**Hand-over: inspection station for car air cleaners**

The customer makes air cleaners for cars. Its own production engineers build their test equipment and want 12 of these stations a year, for several indoor plants. An operator puts in an assembled cleaner. The station presses the housing home, checks that three steel sleeves are in the mounting lugs and that the filter element is there, and marks good parts only.

- **Cycle:** 8 s at most, without loading.
- **Cleaner:** up to 3 kg, 265 x 295 x 360 mm, underside sloping at 41.5°.
- **Pressing places:** three. From the first, the second is 45 mm along, 120 across and 19 higher, on the floor of a 26 mm recess. The third is 64 along, 200 across and 7 lower. Each takes 30 to 50 N.
- **Outlet duct:** level, 59 mm bore, 100 mm long. The element lies beyond it, 60 mm below its axis.
- **Marking pad:** 20 mm across, leaning 13° from upright.
- **Ratings, with later cleaners in mind:**
  - seating: 250 mm travel, 980 N available, 150 N in work
  - element check: 150 mm, 100 N, 5 N
  - marking: 50 mm, 78 N, 50 N
  - 3 kg of other tooling on the seating axis
- **Loading:** by hand from the front, with 150 mm free above the seated cleaner.
- **Safety:** two-hand control to ISO 13851. The seating tool must not drop if a hand leaves or the air fails.
- **Supply:** the customer's control cabinet gives 5 bar air, in two separately regulated 8 mm lines, and 24 V at 20 W at most, through M12 plugs.
- **Size:** within 800 x 900 mm on the floor and 2250 mm high. At most 150 kg without the cabinet, and rolled by hand between lines.
- **Cost:** 9,000 euro per station for parts and work, without the cabinet.

---

### What the cleaner asks of the station

Four jobs meet on one part: pressing from above, sensing at three lugs, looking into a duct and marking a leaning pad. The largest force is the 980 N seating rating. Normal work needs far less, so the frame is sized for 980 N and the cleaner is protected from it.

### One column, open on three sides

A press inside four posts would be stiff. At this height it needs about 3.5 m of post and four feet to align. One column with a beam takes 1.25 m of tube and one foot, and leaves three sides open for loading, sensors and probe. The price aim settles it.

The column is 82.55 mm square tube with a 5 mm wall, 408 mm behind the press axis. At 980 N the knee sees 980 x 408 = 400 N·m. The beam is weakest there, where a 40 mm hose way and a 50 mm hand hole leave a section modulus of about 19,300 mm³. That gives 21 MPa. Local stress at the welds is estimated at 85 MPa, still to be tested; S235 yields at 235.

The column foot can shift 3 mm each way on its screws. It is set with the tips over a good cleaner and only then dowelled, so the weldment needs no fine tolerance.

### Air for three straight strokes

Electric screw axes could do this. Against 150 N at 150 mm/s, one needs 22.5 W at the rod, already over the supply. Slowing the last millimetres would cure that, but three axes with drives would strain the price. Air cylinders need only valves.

| Axis | Cylinder | Thrust at 5 bar |
|---|---|---|
| Seating | 50 x 250 | 1963 mm² x 0.5 = 980 N |
| Element check | 16 x 150 | 201 x 0.5 = 100 N |
| Marking | twin-rod 10 x 50 | 157 x 0.5 = 78 N |

For this cleaner the seating line is set to 1.3 bar. With about 71 N of moving weight the head presses with 255 + 71 = 326 N at most. It rises with 214 - 71 = 143 N to spare, or 114 N with 3 kg more tooling.

Pilot check valves in both ports trap the air when a button is released or the supply fails. Until the clamp named below is added, the head stands on this air alone, and a leak would let it creep. Bleed buttons empty the cylinder for service.

### Three heights, one plate

A rigid presser would put the whole force on whichever place touched first. Instead a 20 mm aluminium plate carries three 12 mm rods in brass bushes, each with its own spring and acetal tip. Each spring has 1.4 mm wire, seven coils and a rate of about 1.8 N/mm. It is preloaded by 4 mm and pressed 20 mm further: 24 x 1.8 = 43 N. The piston then meets its end stop, so the springs press on the cleaner with about 130 N in all.

The middle tip is cut back at 20° and presses with a 7 mm level toe. It is pinned to its rod, and flats on the rod run in a key plate so that it cannot turn.

Two 20 mm guide rods, 175 mm apart on a diagonal, take the off-centre load. A floating joint keeps the piston rod free of it.

Raised, the tips stand 230 mm above their places. The 250 mm stroke closes this gap and adds the 20 mm of press.

### Looking down the duct

The element cannot be seen from the duct's mouth. The side cylinder carries a small photoelectric sensor 106 mm inside, where it looks down on the element from 45 mm; its range is 70 mm. An 8 mm rod beside the cylinder rod stops the holder turning. The holder is 38 mm wide and clears the duct wall by about 8 mm.

### Holding the cleaner and finding its sleeves

The nest is a milled PA6 block with a 41.5° seat and lead-ins at 28°. It weighs about 11 kg. In aluminium it would be about 26 kg and would use up the mass limit. Nylon swells, so one round dowel hole places it, a slot sets its angle, and its screws have coarse holes.

Inductive sensors with 4 mm range stand 2 mm from the sleeves. They tell steel from plastic, which a light beam would not. Slotted brackets let them be set.

### Marking a leaning pad

The twin-rod cylinder guides itself and is mounted 13° nose up. A sprung die gives 57 N at 4 mm of push-back, because a 1.2 mm shim in its hollow shank holds its spring 10.2 mm short of free length at 5.6 N/mm. Fixed rigidly, the die would pass on the full 78 N.

### Making twelve a year

No casting or moulding tool pays back at this number. The frame and column are sawn tube, welded and powder coated. Plates and blocks are milled, most of them from 6061 stock, round parts are turned, and brackets and button boxes are laser cut and bent. Cylinders, bushes, valves, sensors, buttons and castors are bought.

Everything that must stay aligned stands on one 15 mm tooling plate. It sits on four standoffs above the 20 mm cart top.

### Lines out of the operator's way

Valves and junction boxes hang under the cart top between the rails. The head's lines run through beam and column, and the hand hole helps to lead them round the corner. Only the element sensor's lead moves, in a hanging loop. Two brackets take two 8 mm air lines and six M12 plugs.

### Assembly and service

Frame, cart top and tooling plate go together first, then nest and column. The fixed head is built on its shelf and screwed to the back plate, and the moving plate hangs from the piston rod. With the column dowelled, sensors, stamp and probe follow, then boxes and valves. Each sensor, switch and coil has its own plug. The element sensor's lead runs through a 3.5 mm bore that no M8 plug passes, so a new sensor there needs its plug fitted afterwards.

### Check against the brief

Two changes named below are not yet in the model: it still lacks the clamp on the guide rod and the collars round the start buttons.

- **Floor and height:** met, with 800 x 900 x 2250 mm allowed. 700 x 784 x 2003 mm, and 793 x 852 at most with the castors swung outwards, as the front castors' pedals reach up to 42.5 mm further than the wheels.
- **Mass:** 135 kg of 150 estimated, without the clamp; to be tested on a scale.
- **Cycle:** strokes take 3.3 + 1.5 + 1.0 = 5.8 s of the 8 s at 150, 200 and 100 mm/s. Valve and sensor time come on top; to be tested.
- **Travel and thrust:** met on all three axes: 250, 150 and 50 mm with 980, 100 and 78 N, as rated. The 326 N setting covers 150 N of seating work.
- **Pressing places:** met: about 43 N of spring and 2 N of rod weight make 45 N each, within 30 to 50 N. The springs' rate is only computed, so the forces are to be measured and the spacer sleeves cut to suit.
- **Marking force:** met, with 50 N asked. Without the shim in the die's shank, a cleaner 1.2 mm further off than the nominal place would get only 44 N. With it, the far cleaner gets 9 x 5.6 = 50 N and the nominal one 10.2 x 5.6 = 57 N, still below the cylinder's 78 N. The spring's rate is only computed, so the shim's final thickness is to be set with a force gauge.
- **3 kg cleaner, 3 kg tooling:** met. The nest carries the cleaner's 29 N and the tips' 135 N on its broad seat, and the head still rises with 114 N to spare.
- **Free height:** met, 177 mm against 150.
- **Power:** met. Coils take at most 5 + 4 + 3 + 3 = 15 W: head valve, dump valve, probe or stamp in turn, and the clamp named below. Sensors take 1.1 W, which leaves 3.9 W for lamps.
- **Two-hand control:** buttons are 625 mm apart, beyond one forearm. At 852 mm above the floor a hip could press their raised caps, so each needs a guard collar. Their distance from the tips must be checked against the head's stopping time. To be tested with the cabinet's relays.
- **Head standing without air:** missed. Trapped air is springy, and a leaking valve would let the head creep; how far is to be tested. Before release, a spring-applied clamp on a guide rod must be added to keep it off the operator's hands. The 5 bar line may open it only while both buttons are held and once the cylinder's rod end has air, or the head would fall as the clamp lets go. Still to be worked out are the clamp's holding force, its seat on the shelf, its valve and lines, and how the air at the rod end is sensed.
- **Sleeve and element checks:** to be tested with good and faulty samples, as is that only good ones get the mark.
- **Rolling by hand:** met with four swivel castors, rated 100 kg each. Without brakes the station would need chocks in use, and chocks can be forgotten, so the two front castors lock wheel and swivel. They have the same plate and height as the rear ones, and a pedal that reaches at most 110 mm from the swivel axis.
- **Cost:** not costed. Parts and work must be added up against the 9,000 euro before release. Air axes, one column, stock tube and plate, and bought units serve it.

One more weak spot: the column stands on the tooling plate between standoffs. How far the plate twists there under load is to be tested; if the tips leave their places, standoffs must be added beside the foot.

design.py (build123d, millimetres) builds the pieces and their assembly, and ends with product, the parts list, where each made piece names the folder of its shop programs. Its other words: bodies: what moves as one, the first standing still; joins: how the copies of a body hold; joints: a tree, each at 0 in the pose drawn; after: joints that move first; holds_by: the pair that keeps a setting, or hand, or load; stops: copies that meet at the end of a range; rolls: how it runs on the floor; springs: their two ends; cables: drawn only; order: each copy with the way it comes from, and how far; show: about six seconds of the product at work; along: threaded on before the wire is fixed; carries: the load of its use; yearly: how many are made in a year; spec: the ratings, loads, sizes and flows of such a product; drives: what moves each axis; tools: tool points with their payload. Part 1 of 4:

FILE: design.py
"""Air filter assembly inspection station: a cart, a nest for the air cleaner, a pressing head, a side probe and a stamp."""
import math
from collections import namedtuple

from build123d import *


UP, DOWN = (0, 0, 1), (0, 0, -1)
REAR, FRONT = (1, 0, 0), (-1, 0, 0)
FAR, NEAR = (0, 1, 0), (0, -1, 0)
STANDING = (Align.CENTER, Align.CENTER, Align.MIN)
CORNERS = [(-1, -1), (1, -1), (1, 1), (-1, 1)]

# Threads, screws and fits
PITCH = {3: 0.5, 4: 0.7, 5: 0.8, 6: 1, 8: 1.25, 10: 1.5, 16: 1.5}
TAP_DRILL = {3: 2.5, 4: 3.3, 5: 4.2, 6: 5, 8: 6.8, 10: 8.5, 16: 14.5}
CLEARANCE = {3: 3.4, 4: 4.5, 5: 5.5, 6: 6.6, 8: 9, 10: 11}
COUNTERBORE = {5: (9.5, 5.3), 6: (11, 8), 8: (14, 8.5)}
CAP_HEAD = {3: (5.5, 2.5), 4: (7, 3), 5: (8.5, 4), 8: (13, 6), 10: (16, 8)}  # ISO 4762: head, key
BUTTON_HEAD = {3: (5.7, 1.65, 2), 4: (7.6, 2.2, 2.5), 6: (10.5, 3.3, 4)}  # ISO 7380: head, height, key
G18, G14 = (9.728, 0.907), (13.16, 1.337)  # ISO 228 port threads: diameter, pitch
DRILL_POINT = 118
LEAD_IN = 0.5
RUNNING, DOWEL_PRESS, RUBBER_PRESS = 0.04, 0.02, 0.6
BIG_DOWEL, SMALL_DOWEL = (8, 24), (6, 20)  # ISO 2338
SHEET, SHEET_R = 1.9, 1.9

# Castors
CASTOR_H, CASTOR_TRAIL = 100, 30
CASTOR_PLATE, CASTOR_SHEET, CASTOR_BOLTS = 82, 2.5, 64
WHEEL_D, WHEEL_W, AXLE_D = 75, 32, 8
CASTOR_PEDAL = 109  # the front castors' locks; the pedal's corners stay within 110 of the swivel axis
PAD, PAD_T = 85, 20

# Cart
CART, FRAME_TOP = 700, 700
FRAME_LOW = CASTOR_H + PAD_T
TUBE, TUBE_WALL, TUBE_R = 41.275, 3, 4
LEG_AT, LEG_L, RAIL_L = (CART - TUBE) / 2, FRAME_TOP - FRAME_LOW, CART - 2 * TUBE
VENT_D = 5
WELD_GAP = 0.4  # each side of a plug or cap, for the tolerance of the tube's bore
PLUG, PLUG_T = TUBE - 2 * (TUBE_WALL + WELD_GAP), 12
TOP_T, TABLE_T, PLATE_CORNER = 20, 15, 4
STANDOFF_D, STANDOFF_H, STANDOFF_AT, STANDOFF_THREAD = 30, 40, 280, 16
TABLE = FRAME_TOP + TOP_T + STANDOFF_H + TABLE_T

# Column and fixed head
HEAD_X, HEAD_Y, COLUMN_X = -133, -20, 275
FOOT, FOOT_T, FOOT_BOLTS, FOOT_DOWELS_AT = 150, 20, 114, 62
FOOT_FLOAT, FOOT_WASHER = 3, (10.5, 25, 4)  # the column shifts this far each way to bring the tips over the nest; DIN 7349
COLUMN, COLUMN_WALL, COLUMN_R = 82.55, 5, 6
BEAM_TOP, BEAM_CAP_T = 1790, 4.76
BEAM_CAP = COLUMN - 2 * (COLUMN_WALL + WELD_GAP)
BACK_X, BACK_W, BACK_H, BACK_T = -45, 220, 150, 20
BEAM_Z, BEAM_L = BEAM_TOP - COLUMN / 2, COLUMN_X + COLUMN / 2 - BACK_X - BACK_T
COLUMN_L = BEAM_TOP - COLUMN - TABLE - FOOT_T
HOSE_WAY, HAND_HOLE = 40, 50  # the hand hole lies over the column, where the lines turn down
SHELF_Z, SHELF_L, SHELF_T, SHELF_CORNER = BEAM_TOP - BACK_H, 180, 20, 3
SHELF_BACK = BACK_X - HEAD_X
CHEEK_L, CHEEK_H, CHEEK_T, CHEEK_LAND = 177, BACK_H - SHELF_T, 12, 2
CHEEK_AT = (BACK_W - CHEEK_T) / 2
CHEEK_BACK_SCREWS, CHEEK_FOOT_SCREWS = (40, 75, 110), (-28, -90)
SHELF_SCREWS, SHELF_DOWELS = (-CHEEK_AT, -14, 14, CHEEK_AT), (-33, 33)
SMALL_CORNER = 1

# Head cylinder: tie-rod type, 50 x 250
HEAD_BORE, HEAD_STROKE, HEAD_OUT = 50, 250, 110
HEAD_BODY, HEAD_CAP, HEAD_CAP_L, BARREL_D = 343, 58, 27, 55
TIE_RODS, TIE_ROD_D, TIE_SLEEVE = 48, 6, (238, 262)
PILOT_D, PILOT_L = 40, 15
PISTON_ROD_D, PISTON_ROD_OUT, PISTON_ROD_THREAD = 20, 25, 32
PISTON_L = HEAD_BODY - 2 * HEAD_CAP_L - HEAD_STROKE
CUSHION_D, CUSHION_L = 26, 15
HEAD_PORTS, PISTON_MAGNET = (13, HEAD_BODY - 15), (12, 17)
HEAD_REEDS = [HEAD_CAP_L + sum(PISTON_MAGNET) / 2 + z for z in (0, HEAD_STROKE)]  # over the magnet at each end
PILOT_OFFSET, BRANCH_L = 10, 30  # each check valve's pilot hose starts beside the other port's hose
BOLT_D, BOLT_THREAD, BOLT_COLLAR, BOLT_NECK, BOLT_HEAD = 9.525, 24, 6, 36, 26
BOLT_NECK_D, BOLT_FLATS, BOLT_WAIST_D, BOLT_WAIST = 6, (8, 7), 8, (9, 19)

# Moving head
SLIDE_Z, SLIDE_L, SLIDE_W, SLIDE_T, SLIDE_SHIFT = 1414, 150, 280, 20, 15
JOINT_D, JOINT_H, JOINT_Z = 45, 36, 1465
JOINT_BALL, JOINT_HEX_H = 24, 14
GUIDES = [(-45, 75), (45, -75)]
GUIDE_D, GUIDE_L, GUIDE_SEAT, GUIDE_THREAD = 20, 464, 6, 17
GUIDE_FLATS, GUIDE_FLATS_AT = (17, 10), GUIDE_L - 16
Bush = namedtuple("Bush", "bore seat length flange circle")
GUIDE_BUSH, ROD_BUSH = Bush(GUIDE_D, 28, 50, 48, 38), Bush(12, 18, 36, 42, 30)
BUSH_FLANGE_T = 5

# Sprung rods: place from the head's axis, height of the tip's end
SPRUNG = {"A": (5, -120, 1252), "B": (50, 0, 1271), "C": (69, 80, 1245)}
ROD_TOP, ROD_LAND_D, ROD_TRAVEL, TIP_GAP = 1473, 12.7, 30, 120
ROD_TOP_THREAD, ROD_TIP_THREAD = 32, 22
TIP_D, TIP_L, TIP_SLANT, TIP_THREAD, SEAT_T, SEAT_BORE = 20, 27, 20, 19, 5, 8.2
TIP_LAND_X = -3  # the slanted tip presses with its level toe, so that it takes no side load
KEYED, KEY_FLATS, KEY_PLAY, KEY_T = "B", (10.2, 66), 0.4, 1.9  # the rod with the slanted tip must not turn
SPIGOT_D, TIP_PIN_AT = 8, 9
SPRING_PIN_D, SPRING_PIN_L, SPRING_PIN_WALL, SPRING_PIN_CHAMFER, SPRING_PIN_SLOT = 3, 16, 0.6, 0.6, 0.36  # ISO 8752
SPRING_D, SPRING_WIRE, SPRING_COILS, SPRING_FREE, SPRING_FITTED = 16, 1.4, 7, 50, 46
SLEEVE_D, SLEEVE_WALL, SHIM_T = 14.287, 1, 1  # the sleeve carries the spring's force up to the bush
M10_NUT_H = 8.4

# Nest; heights from the tooling plate
NEST_X, NEST_Y, NEST_FRONT_H, NEST_H, NEST_CORNER = (-250, 65), (-155, 55), 138, 225, 5
SEAT_FOOT, SEAT_ANGLE, BALL_R = (-170, 60), 41.5, 9.5
HORN = (-184, 120)
POCKET_X, POCKET_Y = -197, (-120, 35)
LEDGE = [(-152, 151), (-112, 151), (-70, 178), (-42, 178), (8, NEST_H)]
LEDGE_R = 10
STAMP_NOTCH = (-213, 85)
LUG_NOTCH, LUG_NOTCH_DEPTH, LUG_NOTCH_R = (25, 212), 25, 4.5
SENSOR_SLOT_Y, SENSOR_SLOT_W, SENSOR_SLOT_END, SENSOR_SLOT_FLOOR = -10, 40, -156, 28
TROUGH_Y, TROUGH_ENDS, TROUGH_R, TROUGH_DEPTH = -72, (72, 118), 30, 12
NEAR_WALL_H, NEAR_WALL_Y = 116, -147  # the pocket's near wall runs on behind the lower bracket
# Lead-ins round the pocket: the line of the ball's middle at the foot of each, the way it leans, its height
Ramp = namedtuple("Ramp", "start end out rise")
RAMP_ANGLE = 28
RAMPS = [Ramp((-187, -109.5, 92), (-150, -109.5, 92), NEAR, 54), Ramp((-186.5, -120, 122), (-186.5, 30, 122), FRONT, 24),
         Ramp((-160, 24.5, 124), (-66, 24.5, 166), FAR, 32)]
# Nylon swells: a round hole in the middle places the nest, a slot clocks it, and its screws have coarse holes
NEST_SCREWS, NEST_DOWELS = [(x, y) for x in (-225, 40) for y in (-132, 32)], [(-92, -50), (40, -50)]
DOWEL_SLOT, DOWEL_DEPTH, NEST_SCREW_HOLE, NEST_SCREW_SEAT = 16, 14, 10, 15
NEST_KEY_HOLE = 16  # the nest's screws and their key pass through the cart top
SEAT_PLANE = Plane((SEAT_FOOT[0], 0, SEAT_FOOT[1])).rotated((0, -SEAT_ANGLE, 0))

# Sensor brackets: legs along the middle of the sheet, bends between them, the sensor's place and its slot on the last leg,
# and how far the sensor stands out behind and before it
Bracket = namedtuple("Bracket", "legs bends sensor slot tail nose")
UPPER_BRACKET = Bracket((37, 21, 61), (90, -90), 26, (20, 46), 20, 20)
LOWER_BRACKET = Bracket((49, 36, 61), (120, -90), 43, (20, 48), 11, 59)  # a long barrel brings this sensor in range of its sleeve
FRONT_BRACKET = Bracket((34, 51, 36), (-90, 90), 18, (16.5, 26), 20, 20)
BRACKET_W, BRACKET_T, BRACKET_R, BRACKET_CORNER, BRACKET_SCREWS, BRACKET_SLOTS = 30, 3.04, 4.6, 2, 16, (6.5, 19)
SENSOR_D, SENSOR_PITCH, SENSOR_SLOT, SENSOR_GAP = 8, 1, 8.4, 2
GUARD_D, GUARD_L, GUARD_CONE = 15, 20, 2  # stands 1.5 beyond the upper sensor's face, and stops the lug if the cleaner rocks

# Side probe
POST_X, POST_Y, POST_W, POST_T, POST_H = -118, 218, 70, 10, 348
SHOE_L, SHOE_T = 50, 12
POST_FOOT_SCREWS, POST_FOOT_DOWELS, POST_LOW_SCREWS = [(x, y) for x in (-25, 25) for y in (14, 39)], [(-13, 39), (13, 39)], (-14, 14)
GUSSET_H, GUSSET_FOOT, GUSSET_TOP, GUSSET_T = 275, 47, 18, 10
GUSSET_SCREWS, GUSSET_FOOT_SCREW = (40, 140, 240), 28
PROBE_H, PROBE_SPREAD, PROBE_STROKE = 330, 13, 150
RECESS, RECESS_DEPTH, RECESS_R = (4, 311), 4, 6
PROBE_BORE, PROBE_BODY, PROBE_CAP_D, PROBE_CAP_L, PROBE_BARREL_D = 16, 202, 20, 16, 17.3
PROBE_NOSE_HOLE = 16.5  # for the M16 x 1.5 nose of ISO 6432
PROBE_PORTS, PROBE_REEDS = (10, PROBE_BODY - 7), (27.5, PROBE_BODY - 27.5)
HOLDER_Y, HOLDER_W, HOLDER_L, HOLDER_T, HOLDER_CORNER, EYE_AT = 184, 38, 27, 12, 3, 19
SLIDE_ROD_D, SLIDE_ROD_L, SLIDE_ROD_THREAD = 7.938, 220, 12  # 5/16 inch stock in the 8 mm bush
SLIDE_ROD_FLATS, SLIDE_ROD_FLATS_AT = (7, 10), SLIDE_ROD_L - 18
SLIDE_BUSH, BUSH_PRESS, RELIEF = (8, 12, 20), 0.04, (4.6, 2)
LEAD_RISE, LEAD_HOLE = 12, 5.5
LEAD_H = PROBE_H + LEAD_RISE
CONDUIT_D, CONDUIT_WALL, CONDUIT_L = 5, 0.75, 215  # carries the element sensor's lead through the post
LUG_W, LUG_T, LUG_SPAN = 10, 6.35, math.hypot(PROBE_SPREAD, LEAD_RISE)
STAY_W, STAY_T = 13, 3.04

# Stamp
STAMP_X, STAMP_Y, STAMP_H, STAMP_RISE, STAMP_STROKE = -173.5, 138, 89, 13, 50
TWIN_L, TWIN_W, TWIN_T, TWIN_RODS, TWIN_BORE = 96, 42, 17, 18, 10
TWIN_SCREWS, TWIN_PORTS, TWIN_REEDS = [(0, -20), (17, -48), (-17, -48)], (-12, -88), (-29, -29 - STAMP_STROKE)
TWIN_FACE = STAMP_STROKE + 12
UPRIGHT_Y, UPRIGHT_W, UPRIGHT_H, UPRIGHT_T = 169, 56, 109, 10
UPRIGHT_X = STAMP_X + TWIN_T / 2
STAMP_FOOT_SCREWS, STAMP_FOOT_DOWELS, UPRIGHT_SCREWS = [(34, -18), (34, 18)], [(14, 0), (42, 0)], (-18, 18)
DIE_SHIFT, DIE_HOLDER_X, DIE_HOLDER_W, DIE_HOLDER_T, DIE_HOLDER_SCREWS = -9.5, (-22.5, 7.5), 40, 20, (-15, 15)
DIE_SHANK_D, DIE_SHANK_L, DIE_D, DIE_L, DIE_NOSE_D, DIE_NOSE_L = 12, 16, 22, 8, 16, 9
INK_PAD_D, PAD_SEAT_D, INK_PAD_T, INK_SQUEEZE = 12, 12.1, 4, 1  # the pad stands this far out of the nose, whose rim limits its squeeze
# The die slides in its holder against a spring; at the end of the stroke the cleaner has pushed it back, and the spring gives 57 N
DIE_PUSHED, DIE_RESERVE, DIE_BORE_L, DIE_ROOM_D = 4, 1, 17, 7.3
DIE_SPRING_D, DIE_SPRING_WIRE, DIE_SPRING_COILS, DIE_SPRING_FREE, DIE_SPRING_FITTED = 7, 1.1, 13, 31, 20.8
DIE_SHIM_T = 1.2  # with it, a cleaner 1.2 further off still gets 50 N
DOG_D, DOG_L, DOG_SCREW_L, DOG_DEPTH = 2.5, 2, 8, 5  # ISO 4028 M4; its point runs on a flat of the shank and keeps the die in
DIE_FLATS, DIE_ROOM_END = (9.6, 8), DIE_SPRING_FITTED + DIE_SHIM_T - DIE_BORE_L - DIE_RESERVE
DIE_FLATS_AT = DIE_FLATS[1] / 2 - DIE_RESERVE - DOG_DEPTH - DOG_D / 2 - DIE_PUSHED

# Button boxes: middle along y, length, cable hole, pillars
ButtonBox = namedtuple("ButtonBox", "y length buttons hole pillars")
BOX_X, BOX_W, BOX_R, BOX_PILLAR, BOX_GAP = -312, 75, 4, 55, 0.6
BOX_H = BOX_PILLAR + 2 * SHEET
LONG_BOX = ButtonBox(-274, 148, (-38, 38), (24, 56), [(-24, 62), (24, -62)])
SHORT_BOX = ButtonBox(313, 70, (0,), (24, -16), [(-24, -22), (24, 22)])
BUTTON_HOLE, BOX_CABLE_HOLE = 22.5, 11  # IEC 60947-5-1 panel hole
BEZEL_H, START_TRAVEL, STOP_TRAVEL = 15, 3, 5


def under(x, y, angle=0):
    """On the cart top's underside, Z down."""
    return Pos(x, y, FRAME_TOP) * Rot(Z=angle) * Rot(X=180)


# Valves, junction boxes and connectors hang between the upper rails, open from below
HEAD_VALVE_AT, DUMP_AT, DISTRIBUTOR_AT = under(195, HEAD_Y, 90), under(92, 37), under(60, 152)
VALVES_AT = [under(-10, y, -90) for y in (236, 80)]
VALVE_T, VALVE_W, VALVE_OUTLETS, VALVE_EXHAUSTS, FITTING_L = 18, 27, (-9.5, 9.5), (-16, 16), 18
VALVE_SCREWS, DISTRIBUTOR_EARS, EAR_T, PORT_H = [(-8, -9), (8, -9)], [(-21, 18), (21, -18)], 3, VALVE_T / 2
FAR_BOX_AT, NEAR_BOX_AT, VALVE_BOX_AT = JUNCTIONS_AT = under(-215, 205, 90), under(-115, -250, 180), under(25, -100, 180)
JUNCTION_L, JUNCTION_W, JUNCTION_H, JUNCTION_SCREWS, JUNCTION_GLAND = 136, 22, 30, (-60, 60), 8
JUNCTION_PORTS, SPARE_PORT, PLUG_L = [18 * (k - 2.5) for k in range(6)], 3, 26  # M8 x 1 sockets, IEC 61076-2-104
PANELS_AT = [under(150, y) for y in (168, -224)]
PANEL_L, PANEL_H, PANEL_FOOT, PANEL_CORNER, PANEL_SCREWS = 128, 38, 26, 3, [(16, -32), (16, 32)]
SOCKET_H, SOCKET_PLACES, SOCKET_NECK, SOCKET_HOLE, SOCKET_TAIL = 22, (48, 16, -16, -48), 16, 16.2, 19  # M12 sockets, IEC 61076-2-101
BOND_AT = under(108, -100, -90)

# Ways for hoses and leads through both plates; those of LINE_HOLE let an M8 plug pass
LINE_X, LINE_HOLE, GROMMET_WALL = POST_X - GUSSET_T / 2 - 3, 22, 1
BUTTON_WAYS = [(BOX_X + box.hole[0], box.y + box.hole[1]) for box in (LONG_BOX, SHORT_BOX)]
SENSOR_WAYS = [(-2, -172), (-160, -172), (-288, SENSOR_SLOT_Y)]
STAMP_LINES, PROBE_LINES = 120, 289
LINE_WAYS = [*SENSOR_WAYS, (LINE_X, STAMP_LINES), (LINE_X, PROBE_LINES)]
LANES, HEAD_LEADS, CLIP_HEIGHTS = (-6.6, -2.2, 2.2, 6.6), (0, 8), (75, 200)

# Air cleaner, the workpiece; heights from the tooling plate
RIB_H = 8
SHELL = 2.5
SEAM, SEAM_T = [(-218, 151), *LEDGE[1:3], (-52, 178), (-18, 211), (2, 229)], 6
CASE_X, CASE_Y, CASE_SPLIT, BAND_TOP = (-162, -45), (-150, 83), 266, 292
CHAMBER_X, CHAMBER_Y, NECK_AT = (-55, 40), (-122, -38), (14, -80)
LID_Y, DUCT_D, DUCT_END, DUCT_H = (-126, 24), 66, 121, 334
LOW_DECK, HIGH_DECK, DIMPLE_H = (SPRUNG[k][2] - TIP_GAP - TABLE for k in "CAB")


# Holes: where each starts, the way it runs, and what is done to it

Drilling = namedtuple("Drilling", "at way d depth blind thread length seat seat_depth fit", defaults=(False, 0, 0, 0, 0, False))


def tapped(m, at, way, length):
    return Drilling(at, way, TAP_DRILL[m], length + math.ceil(2.5 * PITCH[m]), True, m, length)


def tapped_through(m, at, way, depth):
    return Drilling(at, way, TAP_DRILL[m], depth, False, m, depth)


def counterbored(m, at, way, depth):
    return Drilling(at, way, CLEARANCE[m], depth, seat=COUNTERBORE[m][0], seat_depth=COUNTERBORE[m][1])


def fitted(d, at, way, depth, blind=False):
    """An H7 hole with a lead-in."""
    return Drilling(at, way, d, depth, blind, fit=True)


def spot(place, x=0, y=0, z=0):
    return tuple(round(v, 3) for v in (place * Pos(x, y, z)).position)


def facing(at, way, x_dir=None):
    return Plane(at, x_dir=x_dir, z_dir=way).location


def bush_screws(bush, x=0, y=0):
    return [spot(Pos(x, y) * Rot(Z=a), bush.circle / 2)[:2] for a in (90, 210, 330)]


TOP_AT, TABLE_AT, NEST_AT = Pos(0, 0, FRAME_TOP), Pos(0, 0, TABLE - TABLE_T), Pos(0, 0, TABLE)
FOOT_AT = Pos(COLUMN_X, HEAD_Y, TABLE)
BACK_AT = facing((BACK_X, HEAD_Y, SHELF_Z), REAR, FAR)
SHELF_AT, SLIDE_AT = Pos(HEAD_X, HEAD_Y, SHELF_Z), Pos(HEAD_X, HEAD_Y, SLIDE_Z)
CYLINDER_AT = SHELF_AT * Pos(Z=SHELF_T)
PISTON_AT = CYLINDER_AT * Pos(Z=HEAD_CAP_L + HEAD_STROKE - HEAD_OUT)
POST_AT, POST_FOOT_AT = Pos(POST_X, POST_Y, TABLE) * Rot(X=90), Pos(POST_X, POST_Y, TABLE)
PROBE_AT = POST_AT * Pos(-PROBE_SPREAD, PROBE_H, RECESS_DEPTH)
HOLDER_AT = Pos(POST_X, HOLDER_Y, TABLE + PROBE_H - HOLDER_T / 2)
STAMP_AT = Pos(STAMP_X, STAMP_Y, TABLE + STAMP_H) * Rot(X=90 - STAMP_RISE)
DIE_HOLDER_AT = STAMP_AT * Pos(Z=TWIN_FACE)
DIE_AT = DIE_HOLDER_AT * Pos(DIE_SHIFT, 0, DIE_HOLDER_T + DIE_RESERVE)
UPRIGHT_AT, STAMP_FOOT_AT = facing((UPRIGHT_X, UPRIGHT_Y, TABLE), REAR, FAR), Pos(UPRIGHT_X + UPRIGHT_T, UPRIGHT_Y, TABLE)
BRACKETS_AT = [(UPPER_BRACKET, Pos(SENSOR_WAYS[0][0], NEST_Y[0], 167)), (LOWER_BRACKET, Pos(SENSOR_WAYS[1][0], NEST_Y[0], 45)),
               (FRONT_BRACKET, Pos(NEST_X[0], SENSOR_SLOT_Y, 2) * Rot(Z=-90))]

LEG_HOLES = [Drilling((TUBE / 2, 0, 2 * TUBE), FRONT, VENT_D, TUBE_WALL)]
RAIL_HOLES = [Drilling((0, -TUBE / 2, RAIL_L / 2), FAR, VENT_D, TUBE_WALL)]
PLUG_HOLES = [tapped_through(8, (0, 0, PLUG_T), DOWN, PLUG_T)]
PAD_HOLES = [tapped(6, (i * CASTOR_BOLTS / 2, j * CASTOR_BOLTS / 2, 0), UP, 11) for i, j in CORNERS]
TOP_LEG_HOLES = [counterbored(8, (i * LEG_AT, j * LEG_AT, TOP_T), DOWN, TOP_T) for i, j in CORNERS]
TOP_STANDOFF_HOLES = [counterbored(8, (i * STANDOFF_AT, j * STANDOFF_AT, 0), UP, TOP_T) for i, j in CORNERS]
WAYS = [((COLUMN_X, HEAD_Y), HOSE_WAY), *[(at, BOX_CABLE_HOLE) for at in BUTTON_WAYS], *[(at, LINE_HOLE) for at in LINE_WAYS]]
VALVE_SCREWS_AT = [valve * Pos(*p, VALVE_T) for valve in (HEAD_VALVE_AT, DUMP_AT, *VALVES_AT) for p in VALVE_SCREWS]
EAR_SCREWS_AT = [DISTRIBUTOR_AT * Pos(*p, EAR_T) for p in DISTRIBUTOR_EARS]
JUNCTION_SCREWS_AT = [box * Pos(x, 0, JUNCTION_H) for box in JUNCTIONS_AT for x in JUNCTION_SCREWS]
PANEL_SCREWS_AT = [panel * Pos(*p, SHEET) for panel in PANELS_AT for p in PANEL_SCREWS]
TOP_HOLES = [*TOP_LEG_HOLES, *TOP_STANDOFF_HOLES, *[Drilling((*at, TOP_T), DOWN, d, TOP_T) for at, d in WAYS],
             *[Drilling((*at, TOP_T), DOWN, NEST_KEY_HOLE, TOP_T) for at in NEST_SCREWS],
             *[tapped(3, (*spot(screw)[:2], 0), UP, 9) for screw in VALVE_SCREWS_AT + EAR_SCREWS_AT],
             *[tapped(4, (*spot(screw)[:2], 0), UP, 12) for screw in (*JUNCTION_SCREWS_AT, *PANEL_SCREWS_AT, BOND_AT)]]
STANDOFF_HOLES = [Drilling((0, 0, z), way, TAP_DRILL[8], STANDOFF_H, False, 8, STANDOFF_THREAD) for z, way in ((0, UP), (STANDOFF_H, DOWN))]
FOOT_SCREW_HOLES = [Drilling((i * FOOT_BOLTS / 2, j * FOOT_BOLTS / 2, FOOT_T), DOWN, 10 + 2 * FOOT_FLOAT, FOOT_T,
                             seat=FOOT_WASHER[1] + 2 * FOOT_FLOAT, seat_depth=10 + FOOT_WASHER[2]) for i, j in CORNERS]
FOOT_HOLES = [*FOOT_SCREW_HOLES, Drilling((0, 0, FOOT_T), DOWN, HOSE_WAY, FOOT_T)]
# Drilled and reamed through the welded foot and the tooling plate together, once the tips stand over the nest
FOOT_DOWELS = [(0, -FOOT_DOWELS_AT), (0, FOOT_DOWELS_AT)]
FOOT_DOWEL_HOLES = [fitted(BIG_DOWEL[0], (x, y, FOOT_T), DOWN, FOOT_T) for x, y in FOOT_DOWELS]
BIG_DOWELS = [*NEST_DOWELS, *[spot(FOOT_AT, *p)[:2] for p in FOOT_DOWELS]]
SMALL_DOWELS = [spot(place, *p)[:2] for place, pins in ((POST_FOOT_AT, POST_FOOT_DOWELS), (STAMP_FOOT_AT, STAMP_FOOT_DOWELS)) for p in pins]
TABLE_STANDOFF_HOLES = [counterbored(8, (i * STANDOFF_AT, j * STANDOFF_AT, TABLE_T), DOWN, TABLE_T) for i, j in CORNERS]
TABLE_NEST_HOLES = [Drilling((x, y, 0), UP, NEST_SCREW_HOLE, TABLE_T, seat=NEST_SCREW_SEAT, seat_depth=COUNTERBORE[8][1])
                    for x, y in NEST_SCREWS]
TABLE_DOWEL_HOLES = [fitted(BIG_DOWEL[0] - DOWEL_PRESS, (x, y, TABLE_T), DOWN, TABLE_T) for x, y in BIG_DOWELS]
TABLE_COLUMN_HOLES = TABLE_DOWEL_HOLES[len(NEST_DOWELS):]
TABLE_HOLES = [*TABLE_STANDOFF_HOLES, *TABLE_NEST_HOLES, *[Drilling((*at, TABLE_T), DOWN, d, TABLE_T) for at, d in WAYS],
               *[tapped_through(10, (*spot(FOOT_AT, *hole.at)[:2], TABLE_T), DOWN, TABLE_T) for hole in FOOT_SCREW_HOLES],
               *[tapped_through(5, (*spot(POST_FOOT_AT, *p)[:2], TABLE_T), DOWN, TABLE_T) for p in POST_FOOT_SCREWS],
               *[tapped_through(5, (*spot(STAMP_FOOT_AT, *p)[:2], TABLE_T), DOWN, TABLE_T) for p in STAMP_FOOT_SCREWS],
               *[tapped(4, (BOX_X + x, box.y + y, TABLE_T), DOWN, 9) for box in (LONG_BOX, SHORT_BOX) for x, y in box.pillars],
               *TABLE_DOWEL_HOLES[:len(NEST_DOWELS)],
               *[fitted(SMALL_DOWEL[0] - DOWEL_PRESS, (x, y, TABLE_T), DOWN, TABLE_T) for x, y in SMALL_DOWELS]]
BEAM_HOLES = [Drilling((0, -COLUMN / 2, BEAM_L - COLUMN / 2), FAR, HOSE_WAY, COLUMN_WALL),
              Drilling((0, COLUMN / 2, BEAM_L - COLUMN / 2), NEAR, HAND_HOLE, COLUMN_WALL)]
BACK_SCREW_HOLES = [counterbored(5, (x, y, BACK_T), DOWN, BACK_T) for x, y in
                    [*[(s * CHEEK_AT, SHELF_T + h) for s in (-1, 1) for h in CHEEK_BACK_SCREWS], *[(x, SHELF_T / 2) for x in SHELF_SCREWS]]]
BACK_HOLES = [*BACK_SCREW_HOLES, Drilling((0, BEAM_Z - SHELF_Z, BACK_T), DOWN, HOSE_WAY, BACK_T)]
BACK_DOWEL_HOLES = [fitted(SMALL_DOWEL[0], (x, SHELF_T / 2, 0), UP, BACK_T) for x in SHELF_DOWELS]  # reamed after welding
SHELF_BOLT_HOLES = [counterbored(6, (i * TIE_RODS / 2, j * TIE_RODS / 2, 0), UP, SHELF_T) for i, j in CORNERS]
SHELF_CHEEK_HOLES = [counterbored(5, (SHELF_BACK + x, s * CHEEK_AT, 0), UP, SHELF_T) for s in (-1, 1) for x in CHEEK_FOOT_SCREWS]
SHELF_HOLES = [*SHELF_BOLT_HOLES, *SHELF_CHEEK_HOLES, fitted(PILOT_D, (0, 0, 0), UP, SHELF_T),
               *[fitted(GUIDE_BUSH.seat, (x, y, 0), UP, SHELF_T) for x, y in GUIDES],
               *[tapped(4, (*p, 0), UP, 9) for guide in GUIDES for p in bush_screws(GUIDE_BUSH, *guide)],
               *[tapped(5, (SHELF_BACK, y, SHELF_T / 2), FRONT, 12) for y in SHELF_SCREWS],
               *[fitted(SMALL_DOWEL[0] - DOWEL_PRESS, (SHELF_BACK, y, SHELF_T / 2), FRONT, 12, True) for y in SHELF_DOWELS]]
CHEEK_HOLES = [*[tapped(5, (0, h, CHEEK_T / 2), FRONT, 12) for h in CHEEK_BACK_SCREWS],
               *[tapped(5, (x, 0, CHEEK_T / 2), FAR, 12) for x in CHEEK_FOOT_SCREWS]]
SLIDE_GUIDE_HOLES = [counterbored(8, (x, y, 0), UP, SLIDE_T) for x, y in GUIDES]
SLIDE_HOLES = [*SLIDE_GUIDE_HOLES, tapped_through(16, (0, 0, SLIDE_T), DOWN, SLIDE_T),  # M16 x 1.5 stud of the floating joint
               *[fitted(ROD_BUSH.seat, (x, y, 0), UP, SLIDE_T) for x, y, _ in SPRUNG.values()],
               *[tapped(4, (*p, 0), UP, 9) for x, y, _ in SPRUNG.values() for p in bush_screws(ROD_BUSH, x, y)]]
GUIDE_HOLES = [tapped(8, (0, 0, 0), UP, GUIDE_THREAD)]
TIP_HOLES = [Drilling((0, 0, TIP_L), DOWN, TAP_DRILL[8], TIP_THREAD + 2.5, True, 8, TIP_THREAD)]
TIP_SOCKET = Drilling((0, 0, TIP_L), DOWN, SPIGOT_D + 0.1, TIP_THREAD, True)
TIP_PIN_HOLE = Drilling((TIP_D / 2, 0, TIP_L - TIP_PIN_AT), FRONT, SPRING_PIN_D, TIP_D)
SPIGOT_PIN_HOLE = Drilling((SPIGOT_D / 2, 0, -SEAT_T - TIP_PIN_AT), FRONT, SPRING_PIN_D, SPIGOT_D)
SLIDE_ROD_HOLES = [tapped(4, (0, 0, SLIDE_ROD_L), DOWN, 8)]
LUG_HOLES = [Drilling((0, 0, LUG_T), DOWN, CLEARANCE[4], LUG_T), Drilling((LUG_SPAN, 0, LUG_T), DOWN, CONDUIT_D + 0.1, LUG_T)]
STAY_HOLES = [Drilling((0, 0, STAY_T), DOWN, SLIDE_BUSH[0], STAY_T), Drilling((LUG_SPAN, 0, STAY_T), DOWN, CONDUIT_D + 0.1, STAY_T)]
NEST_HOLES = [*[tapped(8, (x, y, 0), UP, 21) for x, y in NEST_SCREWS], fitted(BIG_DOWEL[0], (*NEST_DOWELS[0], 0), UP, DOWEL_DEPTH, True),
              *[tapped(5, spot(place, s * BRACKET_SCREWS / 2, 0, BRACKET_SLOTS[0]), way, 12.5)
                for (_, place), way in zip(BRACKETS_AT, (FAR, FAR, REAR)) for s in (-1, 1)]]
POST_SCREW_HOLES = [counterbored(5, (x, y, POST_T), DOWN, POST_T) for x, y in
                    [*[(0, SHOE_T + h) for h in GUSSET_SCREWS], *[(x, SHOE_T / 2) for x in POST_LOW_SCREWS]]]
POST_HOLES = [*POST_SCREW_HOLES, Drilling((-PROBE_SPREAD, PROBE_H, POST_T), DOWN, PROBE_NOSE_HOLE, POST_T),
              fitted(SLIDE_BUSH[1], (PROBE_SPREAD, PROBE_H, POST_T), DOWN, POST_T), Drilling((0, LEAD_H, POST_T), DOWN, LEAD_HOLE, POST_T)]
POST_FOOT_SCREW_HOLES = [counterbored(5, (x, y, SHOE_T), DOWN, SHOE_T) for x, y in POST_FOOT_SCREWS]
POST_FOOT_GUSSET_HOLE = counterbored(5, (0, GUSSET_FOOT_SCREW, 0), UP, SHOE_T)
POST_FOOT_HOLES = [*POST_FOOT_SCREW_HOLES, POST_FOOT_GUSSET_HOLE, *[tapped(5, (x, 0, SHOE_T / 2), FAR, 13) for x in POST_LOW_SCREWS],
                   *[fitted(SMALL_DOWEL[0], (x, y, 0), UP, SHOE_T) for x, y in POST_FOOT_DOWELS]]
GUSSET_HOLES = [*[tapped(5, (0, h, GUSSET_T / 2), REAR, 13) for h in GUSSET_SCREWS],
                tapped(5, (GUSSET_FOOT_SCREW, 0, GUSSET_T / 2), FAR, 13)]
HOLDER_HOLES = [Drilling((0, -EYE_AT, HOLDER_T), DOWN, 6.2, HOLDER_T),
                *[tapped(6, (s * PROBE_SPREAD, 0, HOLDER_T / 2), NEAR, 14) for s in (-1, 1)]]
UPRIGHT_SCREW_HOLES = [counterbored(5, (x, SHOE_T / 2, 0), UP, UPRIGHT_T) for x in UPRIGHT_SCREWS]
UPRIGHT_HOLES = [*UPRIGHT_SCREW_HOLES, *[tapped_through(3, spot(UPRIGHT_AT.inverse() * STAMP_AT, TWIN_T / 2, *p), UP, UPRIGHT_T)
                                         for p in TWIN_SCREWS]]
STAMP_FOOT_SCREW_HOLES = [counterbored(5, (x, y, SHOE_T), DOWN, SHOE_T) for x, y in STAMP_FOOT_SCREWS]
STAMP_FOOT_HOLES = [*STAMP_FOOT_SCREW_HOLES, *[tapped(5, (0, y, SHOE_T / 2), REAR, 13) for y in UPRIGHT_SCREWS],
                    *[fitted(SMALL_DOWEL[0], (x, y, 0), UP, SHOE_T) for x, y in STAMP_FOOT_DOWELS]]
DIE_BORE = fitted(DIE_SHANK_D, (DIE_SHIFT, 0, DIE_HOLDER_T), DOWN, DIE_BORE_L, True)
DIE_HOLDER_HOLES = [*[Drilling((x, y, DIE_HOLDER_T), DOWN, CLEARANCE[3], DIE_HOLDER_T)  # two screws, and a vent behind the die
                      for x, y in (*[(0, y) for y in DIE_HOLDER_SCREWS], (DIE_SHIFT, 0))],
                    tapped_through(4, (DIE_HOLDER_X[0], 0, DIE_HOLDER_T - DOG_DEPTH), REAR, DOG_SCREW_L)]


# Features that many pieces share

def round_bar(d, z0, z1, mode=Mode.ADD):
    with Locations((0, 0, z0)):
        Cylinder(d / 2, z1 - z0, align=STANDING, mode=mode)


def bore(d, z0, z1):
    round_bar(d, z0, z1, Mode.SUBTRACT)


def block(xs, ys, zs, mode=Mode.ADD):
    with Locations((xs[0], ys[0], zs[0])):
        Box(xs[1] - xs[0], ys[1] - ys[0], zs[1] - zs[0], align=Align.MIN, mode=mode)


def rounded_block(xs, ys, zs, radius, mode=Mode.ADD):
    with BuildSketch(Plane((sum(xs) / 2, sum(ys) / 2, zs[0]))) as plan:
        RectangleRounded(xs[1] - xs[0], ys[1] - ys[0], radius)
    extrude(plan.sketch, zs[1] - zs[0], mode=mode)


def hexagon(across, z0, z1, mode=Mode.ADD):
    with BuildSketch(Plane.XY.offset(z0)) as plan:
        RegularPolygon(across / 2, 6, major_radius=False)
    extrude(plan.sketch, z1 - z0, mode=mode)


def side_profile(points, ys, mode=Mode.ADD, rounds=()):
    """An outline in X and Z, extruded between two Y; rounds: (corner, radius)."""
    with BuildSketch(Plane.XZ.offset(-ys[0])) as side:
        Polygon(*points, align=None)
        for corner, radius in rounds:
            fillet(side.vertices().sort_by_distance((*corner, 0))[0], radius)
    extrude(side.sketch, ys[1] - ys[0], dir=FAR, mode=mode)


def turned(points, mode=Mode.ADD):
    """A half section (radius, height), revolved about Z."""
    with BuildSketch(Plane.XZ) as half:
        Polygon(*points, align=None)
    revolve(half.sketch, Axis.Z, mode=mode)


def spanner_flats(across, length, at):
    for side in (-1, 1):
        with Locations((0, side * across, at)):
            Box(2 * across, across, length, mode=Mode.SUBTRACT)


def lead_in(d):
    Cone(d / 2 + LEAD_IN, d / 2, LEAD_IN, align=STANDING, mode=Mode.SUBTRACT)


def point_length(d):
    return d / 2 / math.tan(math.radians(DRILL_POINT / 2))


def drill(holes):
    for hole in holes:
        with Locations(facing(hole.at, hole.way)):
            bore(hole.d, 0, hole.depth)
            if hole.blind:
                with Locations((0, 0, hole.depth)):
                    Cone(hole.d / 2, 0, point_length(hole.d), align=STANDING, mode=Mode.SUBTRACT)
            if hole.thread:
                bore(hole.thread, 0, hole.length)
            if hole.seat:
                bore(hole.seat, 0, hole.seat_depth)
            if hole.fit:
                lead_in(hole.d)
            if hole.fit and not hole.blind:
                with Locations(facing((0, 0, hole.depth), DOWN)):
                    lead_in(hole.d)


def square_tube(size, wall, radius, length):
    with BuildSketch() as section:
        RectangleRounded(size, size, radius)
        RectangleRounded(size - 2 * wall, size - 2 * wall, radius - wall, mode=Mode.SUBTRACT)
    extrude(section.sketch, length)


def channel(plane, width, height, radius):
    """The section of a U bent from sheet, its back on the plane's X axis."""
    with BuildSketch(plane) as section:
        with Locations((0, height)):
            RectangleRounded(width, 2 * height, radius + SHEET)
            RectangleRounded(width - 2 * SHEET, 2 * (height - SHEET), radius, mode=Mode.SUBTRACT)
        Rectangle(2 * width, 2 * height, mode=Mode.INTERSECT)
    return section.sketch


# Cart

def make_leg():
    with BuildPart() as leg:
        square_tube(TUBE, TUBE_WALL, TUBE_R, LEG_L)
        drill(LEG_HOLES)
    return leg.part


def make_rail():
    with BuildPart() as rail:
        square_tube(TUBE, TUBE_WALL, TUBE_R, RAIL_L)
        drill(RAIL_HOLES)
    return rail.part


def make_leg_plug():
    """It is welded into the leg's outer corner, and then tapped on the leg's axis."""
    with BuildPart() as plug:
        with Locations((-WELD_GAP, -WELD_GAP)):
            Box(PLUG, PLUG, PLUG_T, align=STANDING)
        chamfer(plug.edges().filter_by(Axis.Z), SMALL_CORNER)
        drill(PLUG_HOLES)
    return plug.part


def make_castor_pad():
    with BuildPart() as pad:
        Box(PAD, PAD, PAD_T, align=STANDING)
        chamfer(pad.edges().filter_by(Axis.Z), SMALL_CORNER)
        drill(PAD_HOLES)
    return pad.part


def make_cart_top():
    with BuildPart() as top:
        Box(CART, CART, TOP_T, align=STANDING)
        chamfer(top.edges().filter_by(Axis.Z), PLATE_CORNER)
        drill(TOP_HOLES)
    return top.part


def make_standoff():
    with BuildPart() as standoff:
        round_bar(STANDOFF_D, 0, STANDOFF_H)
        chamfer(standoff.edges().filter_by(GeomType.CIRCLE), LEAD_IN)
        drill(STANDOFF_HOLES)
    return standoff.part


def make_tooling_plate():
    with BuildPart() as plate:
        Box(CART, CART, TABLE_T, align=STANDING)
        chamfer(plate.edges().filter_by(Axis.Z), PLATE_CORNER)
        drill(TABLE_HOLES + TABLE_COLUMN_HOLES)
    return plate.part


# Column and head

def make_column_foot():
    with BuildPart() as foot:
        Box(FOOT, FOOT, FOOT_T, align=STANDING)
        chamfer(foot.edges().filter_by(Axis.Z), SMALL_CORNER)
        drill(FOOT_HOLES + FOOT_DOWEL_HOLES)
    return foot.part


def make_column():
    with BuildPart() as column:
        square_tube(COLUMN, COLUMN_WALL, COLUMN_R, COLUMN_L)
    return column.part


def make_beam():
    with BuildPart() as beam:
        square_tube(COLUMN, COLUMN_WALL, COLUMN_R, BEAM_L)
        drill(BEAM_HOLES)
    return beam.part


def make_beam_cap():
    with BuildPart() as cap:
        with BuildSketch():
            RectangleRounded(BEAM_CAP, BEAM_CAP, COLUMN_R - COLUMN_WALL)
        extrude(amount=BEAM_CAP_T)
    return cap.part


def make_back_plate():
    with BuildPart() as plate:
        block((-BACK_W / 2, BACK_W / 2), (0, BACK_H), (0, BACK_T))
        drill(BACK_HOLES + BACK_DOWEL_HOLES)
    return plate.part


def make_shelf():
    with BuildPart() as shelf:
        block((SHELF_BACK - SHELF_L, SHELF_BACK), (-BACK_W / 2, BACK_W / 2), (0, SHELF_T))
        chamfer(shelf.edges().filter_by(Axis.Z).group_by(Axis.X)[0], SHELF_CORNER)
        drill(SHELF_HOLES)
    return shelf.part


def make_cheek():
    with BuildPart() as cheek:
        with BuildSketch():
            Polygon((0, 0), (0, CHEEK_H), (-CHEEK_LAND, CHEEK_H), (-CHEEK_L, CHEEK_LAND), (-CHEEK_L, 0), align=None)
        extrude(amount=CHEEK_T)
        drill(CHEEK_HOLES)
    return cheek.part


def thread_chamfer(m):
    return round(0.7 * PITCH[m], 1)


def make_cylinder_bolt():
    """Its collar bears in the shelf at z = 0; the long neck brings the flats down to where a spanner swings."""
    neck_end = -BOLT_COLLAR - BOLT_NECK
    with BuildPart() as bolt:
        round_bar(BOLT_D, neck_end - BOLT_HEAD, neck_end)
        waist = [neck_end - BOLT_HEAD + z for z in BOLT_WAIST]
        bore(BOLT_D, *waist)
        round_bar(BOLT_WAIST_D, *waist)
        round_bar(BOLT_NECK_D, neck_end, -BOLT_COLLAR)
        round_bar(BOLT_D, -BOLT_COLLAR, 0)
        round_bar(6, 0, BOLT_THREAD)
        chamfer(bolt.edges().sort_by(Axis.Z)[-1], thread_chamfer(6))
        chamfer(bolt.edges().sort_by(Axis.Z)[0], LEAD_IN)
        spanner_flats(*BOLT_FLATS, neck_end - BOLT_HEAD + BOLT_FLATS[1] / 2)
    return bolt.part


def make_guide_rod():
    with BuildPart() as rod:
        round_bar(GUIDE_D - RUNNING, 0, GUIDE_L)
        chamfer(rod.edges().filter_by(GeomType.CIRCLE), 2 * LEAD_IN)
        spanner_flats(*GUIDE_FLATS, GUIDE_FLATS_AT)
        drill(GUIDE_HOLES)
    return rod.part


def make_moving_plate():
    with BuildPart() as plate:
        with Locations((SLIDE_SHIFT, 0)):
            Box(SLIDE_L, SLIDE_W, SLIDE_T, align=STANDING)
        chamfer(plate.edges().filter_by(Axis.Z), SMALL_CORNER)
        with Locations([facing((x, y, SLIDE_T), DOWN) for x, y in GUIDES]):
            bore(GUIDE_D, 0, GUIDE_SEAT)
            lead_in(GUIDE_D)
        drill(SLIDE_HOLES)
    return plate.part


def rod_shoulder(which):
    return SPRUNG[which][2] + TIP_L + SEAT_T


def sleeve_length(which):
    return SLIDE_Z - BUSH_FLANGE_T - rod_shoulder(which) - SPRING_FITTED - SHIM_T - (KEY_T if which == KEYED else 0)


def make_sprung_rod(which):
    """The land guides the spring, and its step meets the shim at the end of the travel."""
    length = ROD_TOP - rod_shoulder(which)
    with BuildPart() as rod:
        round_bar(SPIGOT_D, -ROD_TIP_THREAD, 0)
        round_bar(ROD_LAND_D, 0, SPRING_FITTED - ROD_TRAVEL)
        round_bar(ROD_BUSH.bore - RUNNING, 0, length - ROD_TOP_THREAD)
        chamfer(rod.edges().sort_by(Axis.Z)[-1], LEAD_IN)
        round_bar(10, 0, length)
        chamfer(rod.edges().sort_by(Axis.Z)[-1], thread_chamfer(10))
        chamfer(rod.edges().sort_by(Axis.Z)[0], thread_chamfer(8))
        if which == KEYED:
            spanner_flats(*KEY_FLATS, length - ROD_TOP_THREAD - KEY_FLATS[1] / 2)
            drill([SPIGOT_PIN_HOLE])
    return rod.part


def make_key_plate():
    """The spring holds it on the bush's flange, over the heads of the bush's screws; the rod's flats slide through it."""
    with BuildPart() as plate:
        with BuildSketch(mode=Mode.PRIVATE) as opening:
            Circle((ROD_BUSH.bore + KEY_PLAY) / 2)
            Rectangle(ROD_BUSH.flange, KEY_FLATS[0] + KEY_PLAY, mode=Mode.INTERSECT)
        with BuildSketch():
            Circle(ROD_BUSH.flange / 2)
            add(opening.sketch, mode=Mode.SUBTRACT)
            with Locations(bush_screws(ROD_BUSH)):
                Circle((CAP_HEAD[4][0] + KEY_PLAY) / 2, mode=Mode.SUBTRACT)
        extrude(amount=KEY_T)
    return plate.part


def make_spacer_sleeve(which):
    with BuildPart() as sleeve:
        with BuildSketch():
            Circle(SLEEVE_D / 2)
            Circle(SLEEVE_D / 2 - SLEEVE_WALL, mode=Mode.SUBTRACT)
        extrude(amount=sleeve_length(which))
    return sleeve.part


def make_spring():
    with BuildPart() as spring:
        round_bar(SPRING_D, 0, SPRING_FITTED)
        bore(SPRING_D - 2 * SPRING_WIRE, 0, SPRING_FITTED)
    return spring.part


def make_tip_collar():
    with BuildPart() as collar:
        round_bar(TIP_D, 0, SEAT_T)
        chamfer(collar.edges().filter_by(GeomType.CIRCLE), LEAD_IN)
        bore(SEAT_BORE, 0, SEAT_T)
    return collar.part


def make_flat_tip():
    with BuildPart() as tip:
        round_bar(TIP_D, 0, TIP_L)
        chamfer(tip.edges().filter_by(GeomType.CIRCLE), LEAD_IN)
        drill(TIP_HOLES)
    return tip.part


def make_slanted_tip():
    with BuildPart() as tip:
        round_bar(TIP_D, 0, TIP_L)
        chamfer(tip.edges().sort_by(Axis.Z)[-1], LEAD_IN)
        split(bisect_by=Plane(Pos(X=TIP_LAND_X) * Rot(Y=-TIP_SLANT)))
        drill([TIP_SOCKET, TIP_PIN_HOLE])
    return tip.part


# Nest and sensor brackets

def pocket_core(wall):
    """The side outline that the middle of a ball fills as it lies on a front wall, on the floor and on the sloping seat."""
    slope, top, front = math.radians(SEAT_ANGLE), NEST_H + 2 * BALL_R, wall + BALL_R
    x, z = SEAT_FOOT[0] - BALL_R * math.tan(slope / 2), SEAT_FOOT[1] + BALL_R
    low = [(front, z), (x, z)] if front < x else [(front, z + (front - x) * math.tan(slope))]
    return [(front, top), *low, (x + (top - z) / math.tan(slope), top)]


def pocket(wall, ys, radius=BALL_R):
    with BuildPart() as room:
        side_profile(pocket_core(wall), (ys[0] + BALL_R, ys[1] - BALL_R))
        offset(amount=radius, kind=Kind.ARC)
    return room.part


def ramp_room(ramp):
    """What a ball clears as it climbs a lead-in."""
    foot, run = Vector(ramp.start), Vector(ramp.end) - Vector(ramp.start)
    with BuildPart() as room:
        with BuildSketch(Plane(foot, x_dir=ramp.out, z_dir=Vector(ramp.out).cross(Vector(UP)))):
            Polygon((0, 0), (ramp.rise * math.tan(math.radians(RAMP_ANGLE)), ramp.rise), (0, ramp.rise), align=None)
        extrude(amount=run.length, dir=run)
        offset(amount=BALL_R, kind=Kind.ARC)
    return room.part


def trough(radius=TROUGH_R):
    """The hollow for the belly of the cleaner's intake."""
    middle = Plane(SEAT_PLANE.location * Pos(sum(TROUGH_ENDS) / 2, TROUGH_Y, TROUGH_R - TROUGH_DEPTH))
    with BuildPart() as room:
        with BuildSketch(middle):
            SlotCenterToCenter(TROUGH_ENDS[1] - TROUGH_ENDS[0], 2 * radius)
            split(bisect_by=Plane.XZ)
        revolve(axis=Axis(middle.origin, middle.x_dir))
    return room.part

def make_nest():
    above, outside, notch_end = NEST_H + 20, NEST_Y[0] - 2 * BALL_R, (LEDGE[0][0], STAMP_NOTCH[1])
    with BuildPart() as nest:
        side_profile([(NEST_X[0], 0), (NEST_X[1], 0), (NEST_X[1], NEST_H), *LEDGE[::-1], (LEDGE[0][0], HORN[1]), HORN,
                      (POCKET_X, NEST_FRONT_H), (NEST_X[0], NEST_FRONT_H)], NEST_Y, rounds=[(LEDGE[1], LEDGE_R), (LEDGE[3], LEDGE_R)])
        uprights = nest.edges().filter_by(Axis.Z).group_by(Axis.X)
        chamfer(uprights[0] + uprights[-1], NEST_CORNER)
        add(pocket(POCKET_X, POCKET_Y), mode=Mode.SUBTRACT)
        add(pocket(LEDGE[0][0], (outside, TROUGH_Y)), mode=Mode.SUBTRACT)
        add(pocket(HORN[0], (outside, NEAR_WALL_Y)), mode=Mode.SUBTRACT)
        block((HORN[0], LEDGE[0][0]), (outside, TROUGH_Y), (NEAR_WALL_H, above), Mode.SUBTRACT)
        for ramp in RAMPS:
            add(ramp_room(ramp), mode=Mode.SUBTRACT)
        add(trough(), mode=Mode.SUBTRACT)
        side_profile([STAMP_NOTCH, notch_end, (notch_end[0], above), (STAMP_NOTCH[0], above)], (POCKET_Y[1] - LEDGE_R, NEST_Y[1]),
                     Mode.SUBTRACT, [(STAMP_NOTCH, LEDGE_R), (notch_end, LEDGE_R)])
        side_profile([(-LUG_NOTCH[0], LUG_NOTCH[1]), LUG_NOTCH, (LUG_NOTCH[0], above), (-LUG_NOTCH[0], above)],
                     (NEST_Y[0], NEST_Y[0] + LUG_NOTCH_DEPTH), Mode.SUBTRACT, [(LUG_NOTCH, LUG_NOTCH_R)])
        rounded_block((NEST_X[0] - 2 * LEDGE_R, SENSOR_SLOT_END), (SENSOR_SLOT_Y - SENSOR_SLOT_W / 2, SENSOR_SLOT_Y + SENSOR_SLOT_W / 2),
                      (SENSOR_SLOT_FLOOR, above), LEDGE_R, Mode.SUBTRACT)
        with BuildSketch(Plane((*NEST_DOWELS[1], 0))):
            SlotOverall(DOWEL_SLOT, BIG_DOWEL[0])
        extrude(amount=DOWEL_DEPTH, mode=Mode.SUBTRACT)
        chamfer(nest.faces().sort_by(Axis.Z)[0].inner_wires()[0].edges(), LEAD_IN)
        drill(NEST_HOLES)
    return nest.part


def bracket_legs(bracket):
    """Where each leg starts, its Z along the leg and its Y through the sheet."""
    starts = [Pos(0, -BRACKET_T / 2, 0)]
    for length, bend in zip(bracket.legs, bracket.bends):
        starts.append(starts[-1] * Pos(Z=length) * Rot(X=bend))
    return starts


def sensor_place(bracket, place):
    return place * bracket_legs(bracket)[-1] * Pos(Z=bracket.sensor) * Rot(X=-90)


def make_bracket(bracket):
    legs = bracket_legs(bracket)
    with BuildPart() as strip:
        with BuildLine() as middle:
            FilletPolyline(*[leg.position for leg in legs], (legs[-1] * Pos(Z=bracket.legs[-1])).position,
                           radius=BRACKET_R + BRACKET_T / 2)
        with BuildSketch(legs[0]):
            Rectangle(BRACKET_W, BRACKET_T)
        sweep(path=middle.wire())
        ends = [strip.faces().sort_by_distance(middle.wire() @ t)[0] for t in (0, 1)]
        fillet([edge for end in ends for edge in end.edges().sort_by(SortBy.LENGTH)[:2]], BRACKET_CORNER)
        with BuildSketch(legs[0] * Rot(X=90)):
            with Locations([(s * BRACKET_SCREWS / 2, sum(BRACKET_SLOTS) / 2) for s in (-1, 1)]):
                SlotCenterToCenter(BRACKET_SLOTS[1] - BRACKET_SLOTS[0], CLEARANCE[5], rotation=90)
        with BuildSketch(legs[-1] * Rot(X=90)):
            with Locations((0, sum(bracket.slot) / 2)):
                SlotCenterToCenter(bracket.slot[1] - bracket.slot[0], SENSOR_SLOT, rotation=90)
        extrude(amount=BRACKET_T, both=True, mode=Mode.SUBTRACT)
    return strip.part


def make_sensor_guard():
    """Screws onto the sensor in place of its front nut, and passes a knock straight to the bracket."""
    with BuildPart() as guard:
        round_bar(GUARD_D, 0, GUARD_L)
        chamfer(guard.edges().sort_by(Axis.Z)[-1], GUARD_CONE)
        bore(SENSOR_D, 0, GUARD_L)
    return guard.part


# Side probe and stamp

def make_post():
    with BuildPart() as post:
        block((-POST_W / 2, POST_W / 2), (0, POST_H), (0, POST_T))
        rounded_block((-POST_W, RECESS[0]), (RECESS[1], POST_H + POST_W), (0, RECESS_DEPTH), RECESS_R, Mode.SUBTRACT)
        drill(POST_HOLES)
    return post.part


def make_post_foot():
    with BuildPart() as foot:
        block((-POST_W / 2, POST_W / 2), (0, SHOE_L), (0, SHOE_T))
        drill(POST_FOOT_HOLES)
    return foot.part


def make_gusset():
    with BuildPart() as gusset:
        with BuildSketch():
            Polygon((0, 0), (GUSSET_FOOT, 0), (GUSSET_TOP, GUSSET_H), (0, GUSSET_H), align=None)
        extrude(amount=GUSSET_T)
        drill(GUSSET_HOLES)
    return gusset.part


def make_sensor_holder():
    with BuildPart() as holder:
        block((-HOLDER_W / 2, HOLDER_W / 2), (-HOLDER_L, 0), (0, HOLDER_T))
        chamfer(holder.edges().filter_by(Axis.Z).group_by(Axis.Y)[0], HOLDER_CORNER)
        drill(HOLDER_HOLES)
    return holder.part


def make_slide_rod():
    with BuildPart() as rod:
        round_bar(SLIDE_ROD_D, 0, SLIDE_ROD_L)
        round_bar(6, -SLIDE_ROD_THREAD, 0)
        chamfer(rod.edges().sort_by(Axis.Z)[-1], LEAD_IN)
        chamfer(rod.edges().sort_by(Axis.Z)[0], thread_chamfer(6))
        bore(SLIDE_ROD_D, -RELIEF[1], 0)
        round_bar(RELIEF[0], -RELIEF[1], 0)
        spanner_flats(*SLIDE_ROD_FLATS, SLIDE_ROD_FLATS_AT)
        drill(SLIDE_ROD_HOLES)
    return rod.part


def make_conduit():
    with BuildPart() as conduit:
        round_bar(CONDUIT_D, 0, CONDUIT_L)
        bore(CONDUIT_D - 2 * CONDUIT_WALL, 0, CONDUIT_L)
    return conduit.part


def make_conduit_lug():
    with BuildPart() as lug:
        with BuildSketch(Plane((LUG_SPAN / 2, 0, 0))):
            SlotCenterToCenter(LUG_SPAN, LUG_W)
        extrude(amount=LUG_T)
        drill(LUG_HOLES)
    return lug.part


def make_conduit_stay():
    """Steadies the conduit's front end on the slide rod."""
    with BuildPart() as stay:
        with BuildSketch(Plane((LUG_SPAN / 2, 0, 0))):
            SlotCenterToCenter(LUG_SPAN, STAY_W)
        extrude(amount=STAY_T)
        drill(STAY_HOLES)
    return stay.part


def make_stamp_upright():
    with BuildPart() as upright:
        block((-UPRIGHT_W / 2, UPRIGHT_W / 2), (0, UPRIGHT_H), (0, UPRIGHT_T))
        chamfer(upright.edges().filter_by(Axis.Z).group_by(Axis.Y)[-1], SHELF_CORNER)
        drill(UPRIGHT_HOLES)
    return upright.part


def make_stamp_foot():
    with BuildPart() as foot:
        block((0, SHOE_L), (-UPRIGHT_W / 2, UPRIGHT_W / 2), (0, SHOE_T))
        drill(STAMP_FOOT_HOLES)
    return foot.part


def make_stamp_holder():
    with BuildPart() as holder:
        block(DIE_HOLDER_X, (-DIE_HOLDER_W / 2, DIE_HOLDER_W / 2), (0, DIE_HOLDER_T))
        chamfer(holder.edges().filter_by(Axis.Z).group_by(Axis.X)[0], 2 * HOLDER_CORNER)
        with Locations(facing(DIE_BORE.at, DIE_BORE.way)):
            bore(DIE_BORE.d, 0, DIE_BORE.depth)
            lead_in(DIE_BORE.d)
        drill(DIE_HOLDER_HOLES)
    return holder.part


def make_stamp_die():
    with BuildPart() as die:
        round_bar(DIE_D, 0, DIE_L)
        chamfer(die.edges().filter_by(GeomType.CIRCLE), LEAD_IN)
        round_bar(DIE_SHANK_D - RUNNING, -DIE_SHANK_L, 0)
        chamfer(die.edges().sort_by(Axis.Z)[0], LEAD_IN)
        round_bar(DIE_NOSE_D, DIE_L, DIE_L + DIE_NOSE_L)
        bore(PAD_SEAT_D, DIE_L + DIE_NOSE_L + INK_SQUEEZE - INK_PAD_T, DIE_L + DIE_NOSE_L)
        bore(DIE_ROOM_D, -DIE_SHANK_L, DIE_ROOM_END)
        spanner_flats(*DIE_FLATS, DIE_FLATS_AT)
    return die.part


def make_die_shim():
    """Lies in the die's hollow shank, ahead of the spring."""
    with BuildPart() as shim:
        round_bar(DIE_SPRING_D, 0, DIE_SHIM_T)
    return shim.part


def make_die_spring():
    with BuildPart() as spring:
        round_bar(DIE_SPRING_D, 0, DIE_SPRING_FITTED)
        bore(DIE_SPRING_D - 2 * DIE_SPRING_WIRE, 0, DIE_SPRING_FITTED)
    return spring.part


# Button boxes and connector bracket

def make_box_cover(box):
    """Lies on its back: the face with the buttons is z = 0."""
    with BuildPart() as cover:
        extrude(channel(Plane.YZ, box.length, BOX_H - BOX_GAP, BOX_R), BOX_W / 2, both=True)
        with Locations([(0, y) for y in box.buttons]):
            Hole(BUTTON_HOLE / 2)
        with Locations([(-x, y) for x, y in box.pillars]):
            Hole(CLEARANCE[4] / 2)
    return cover.part


def make_box_base(box):
    half = box.length / 2 - SHEET - BOX_GAP
    with BuildPart() as base:
        extrude(channel(Plane.XZ, BOX_W, BOX_H - SHEET - BOX_GAP, SHEET_R), half, both=True)
        fillet(base.edges().filter_by(Axis.X).group_by(Axis.Z)[-1], BOX_R)
        with Locations(box.pillars):
            Hole(CLEARANCE[4] / 2)
        with Locations([box.hole]):
            Hole(BOX_CABLE_HOLE / 2)
    return base.part
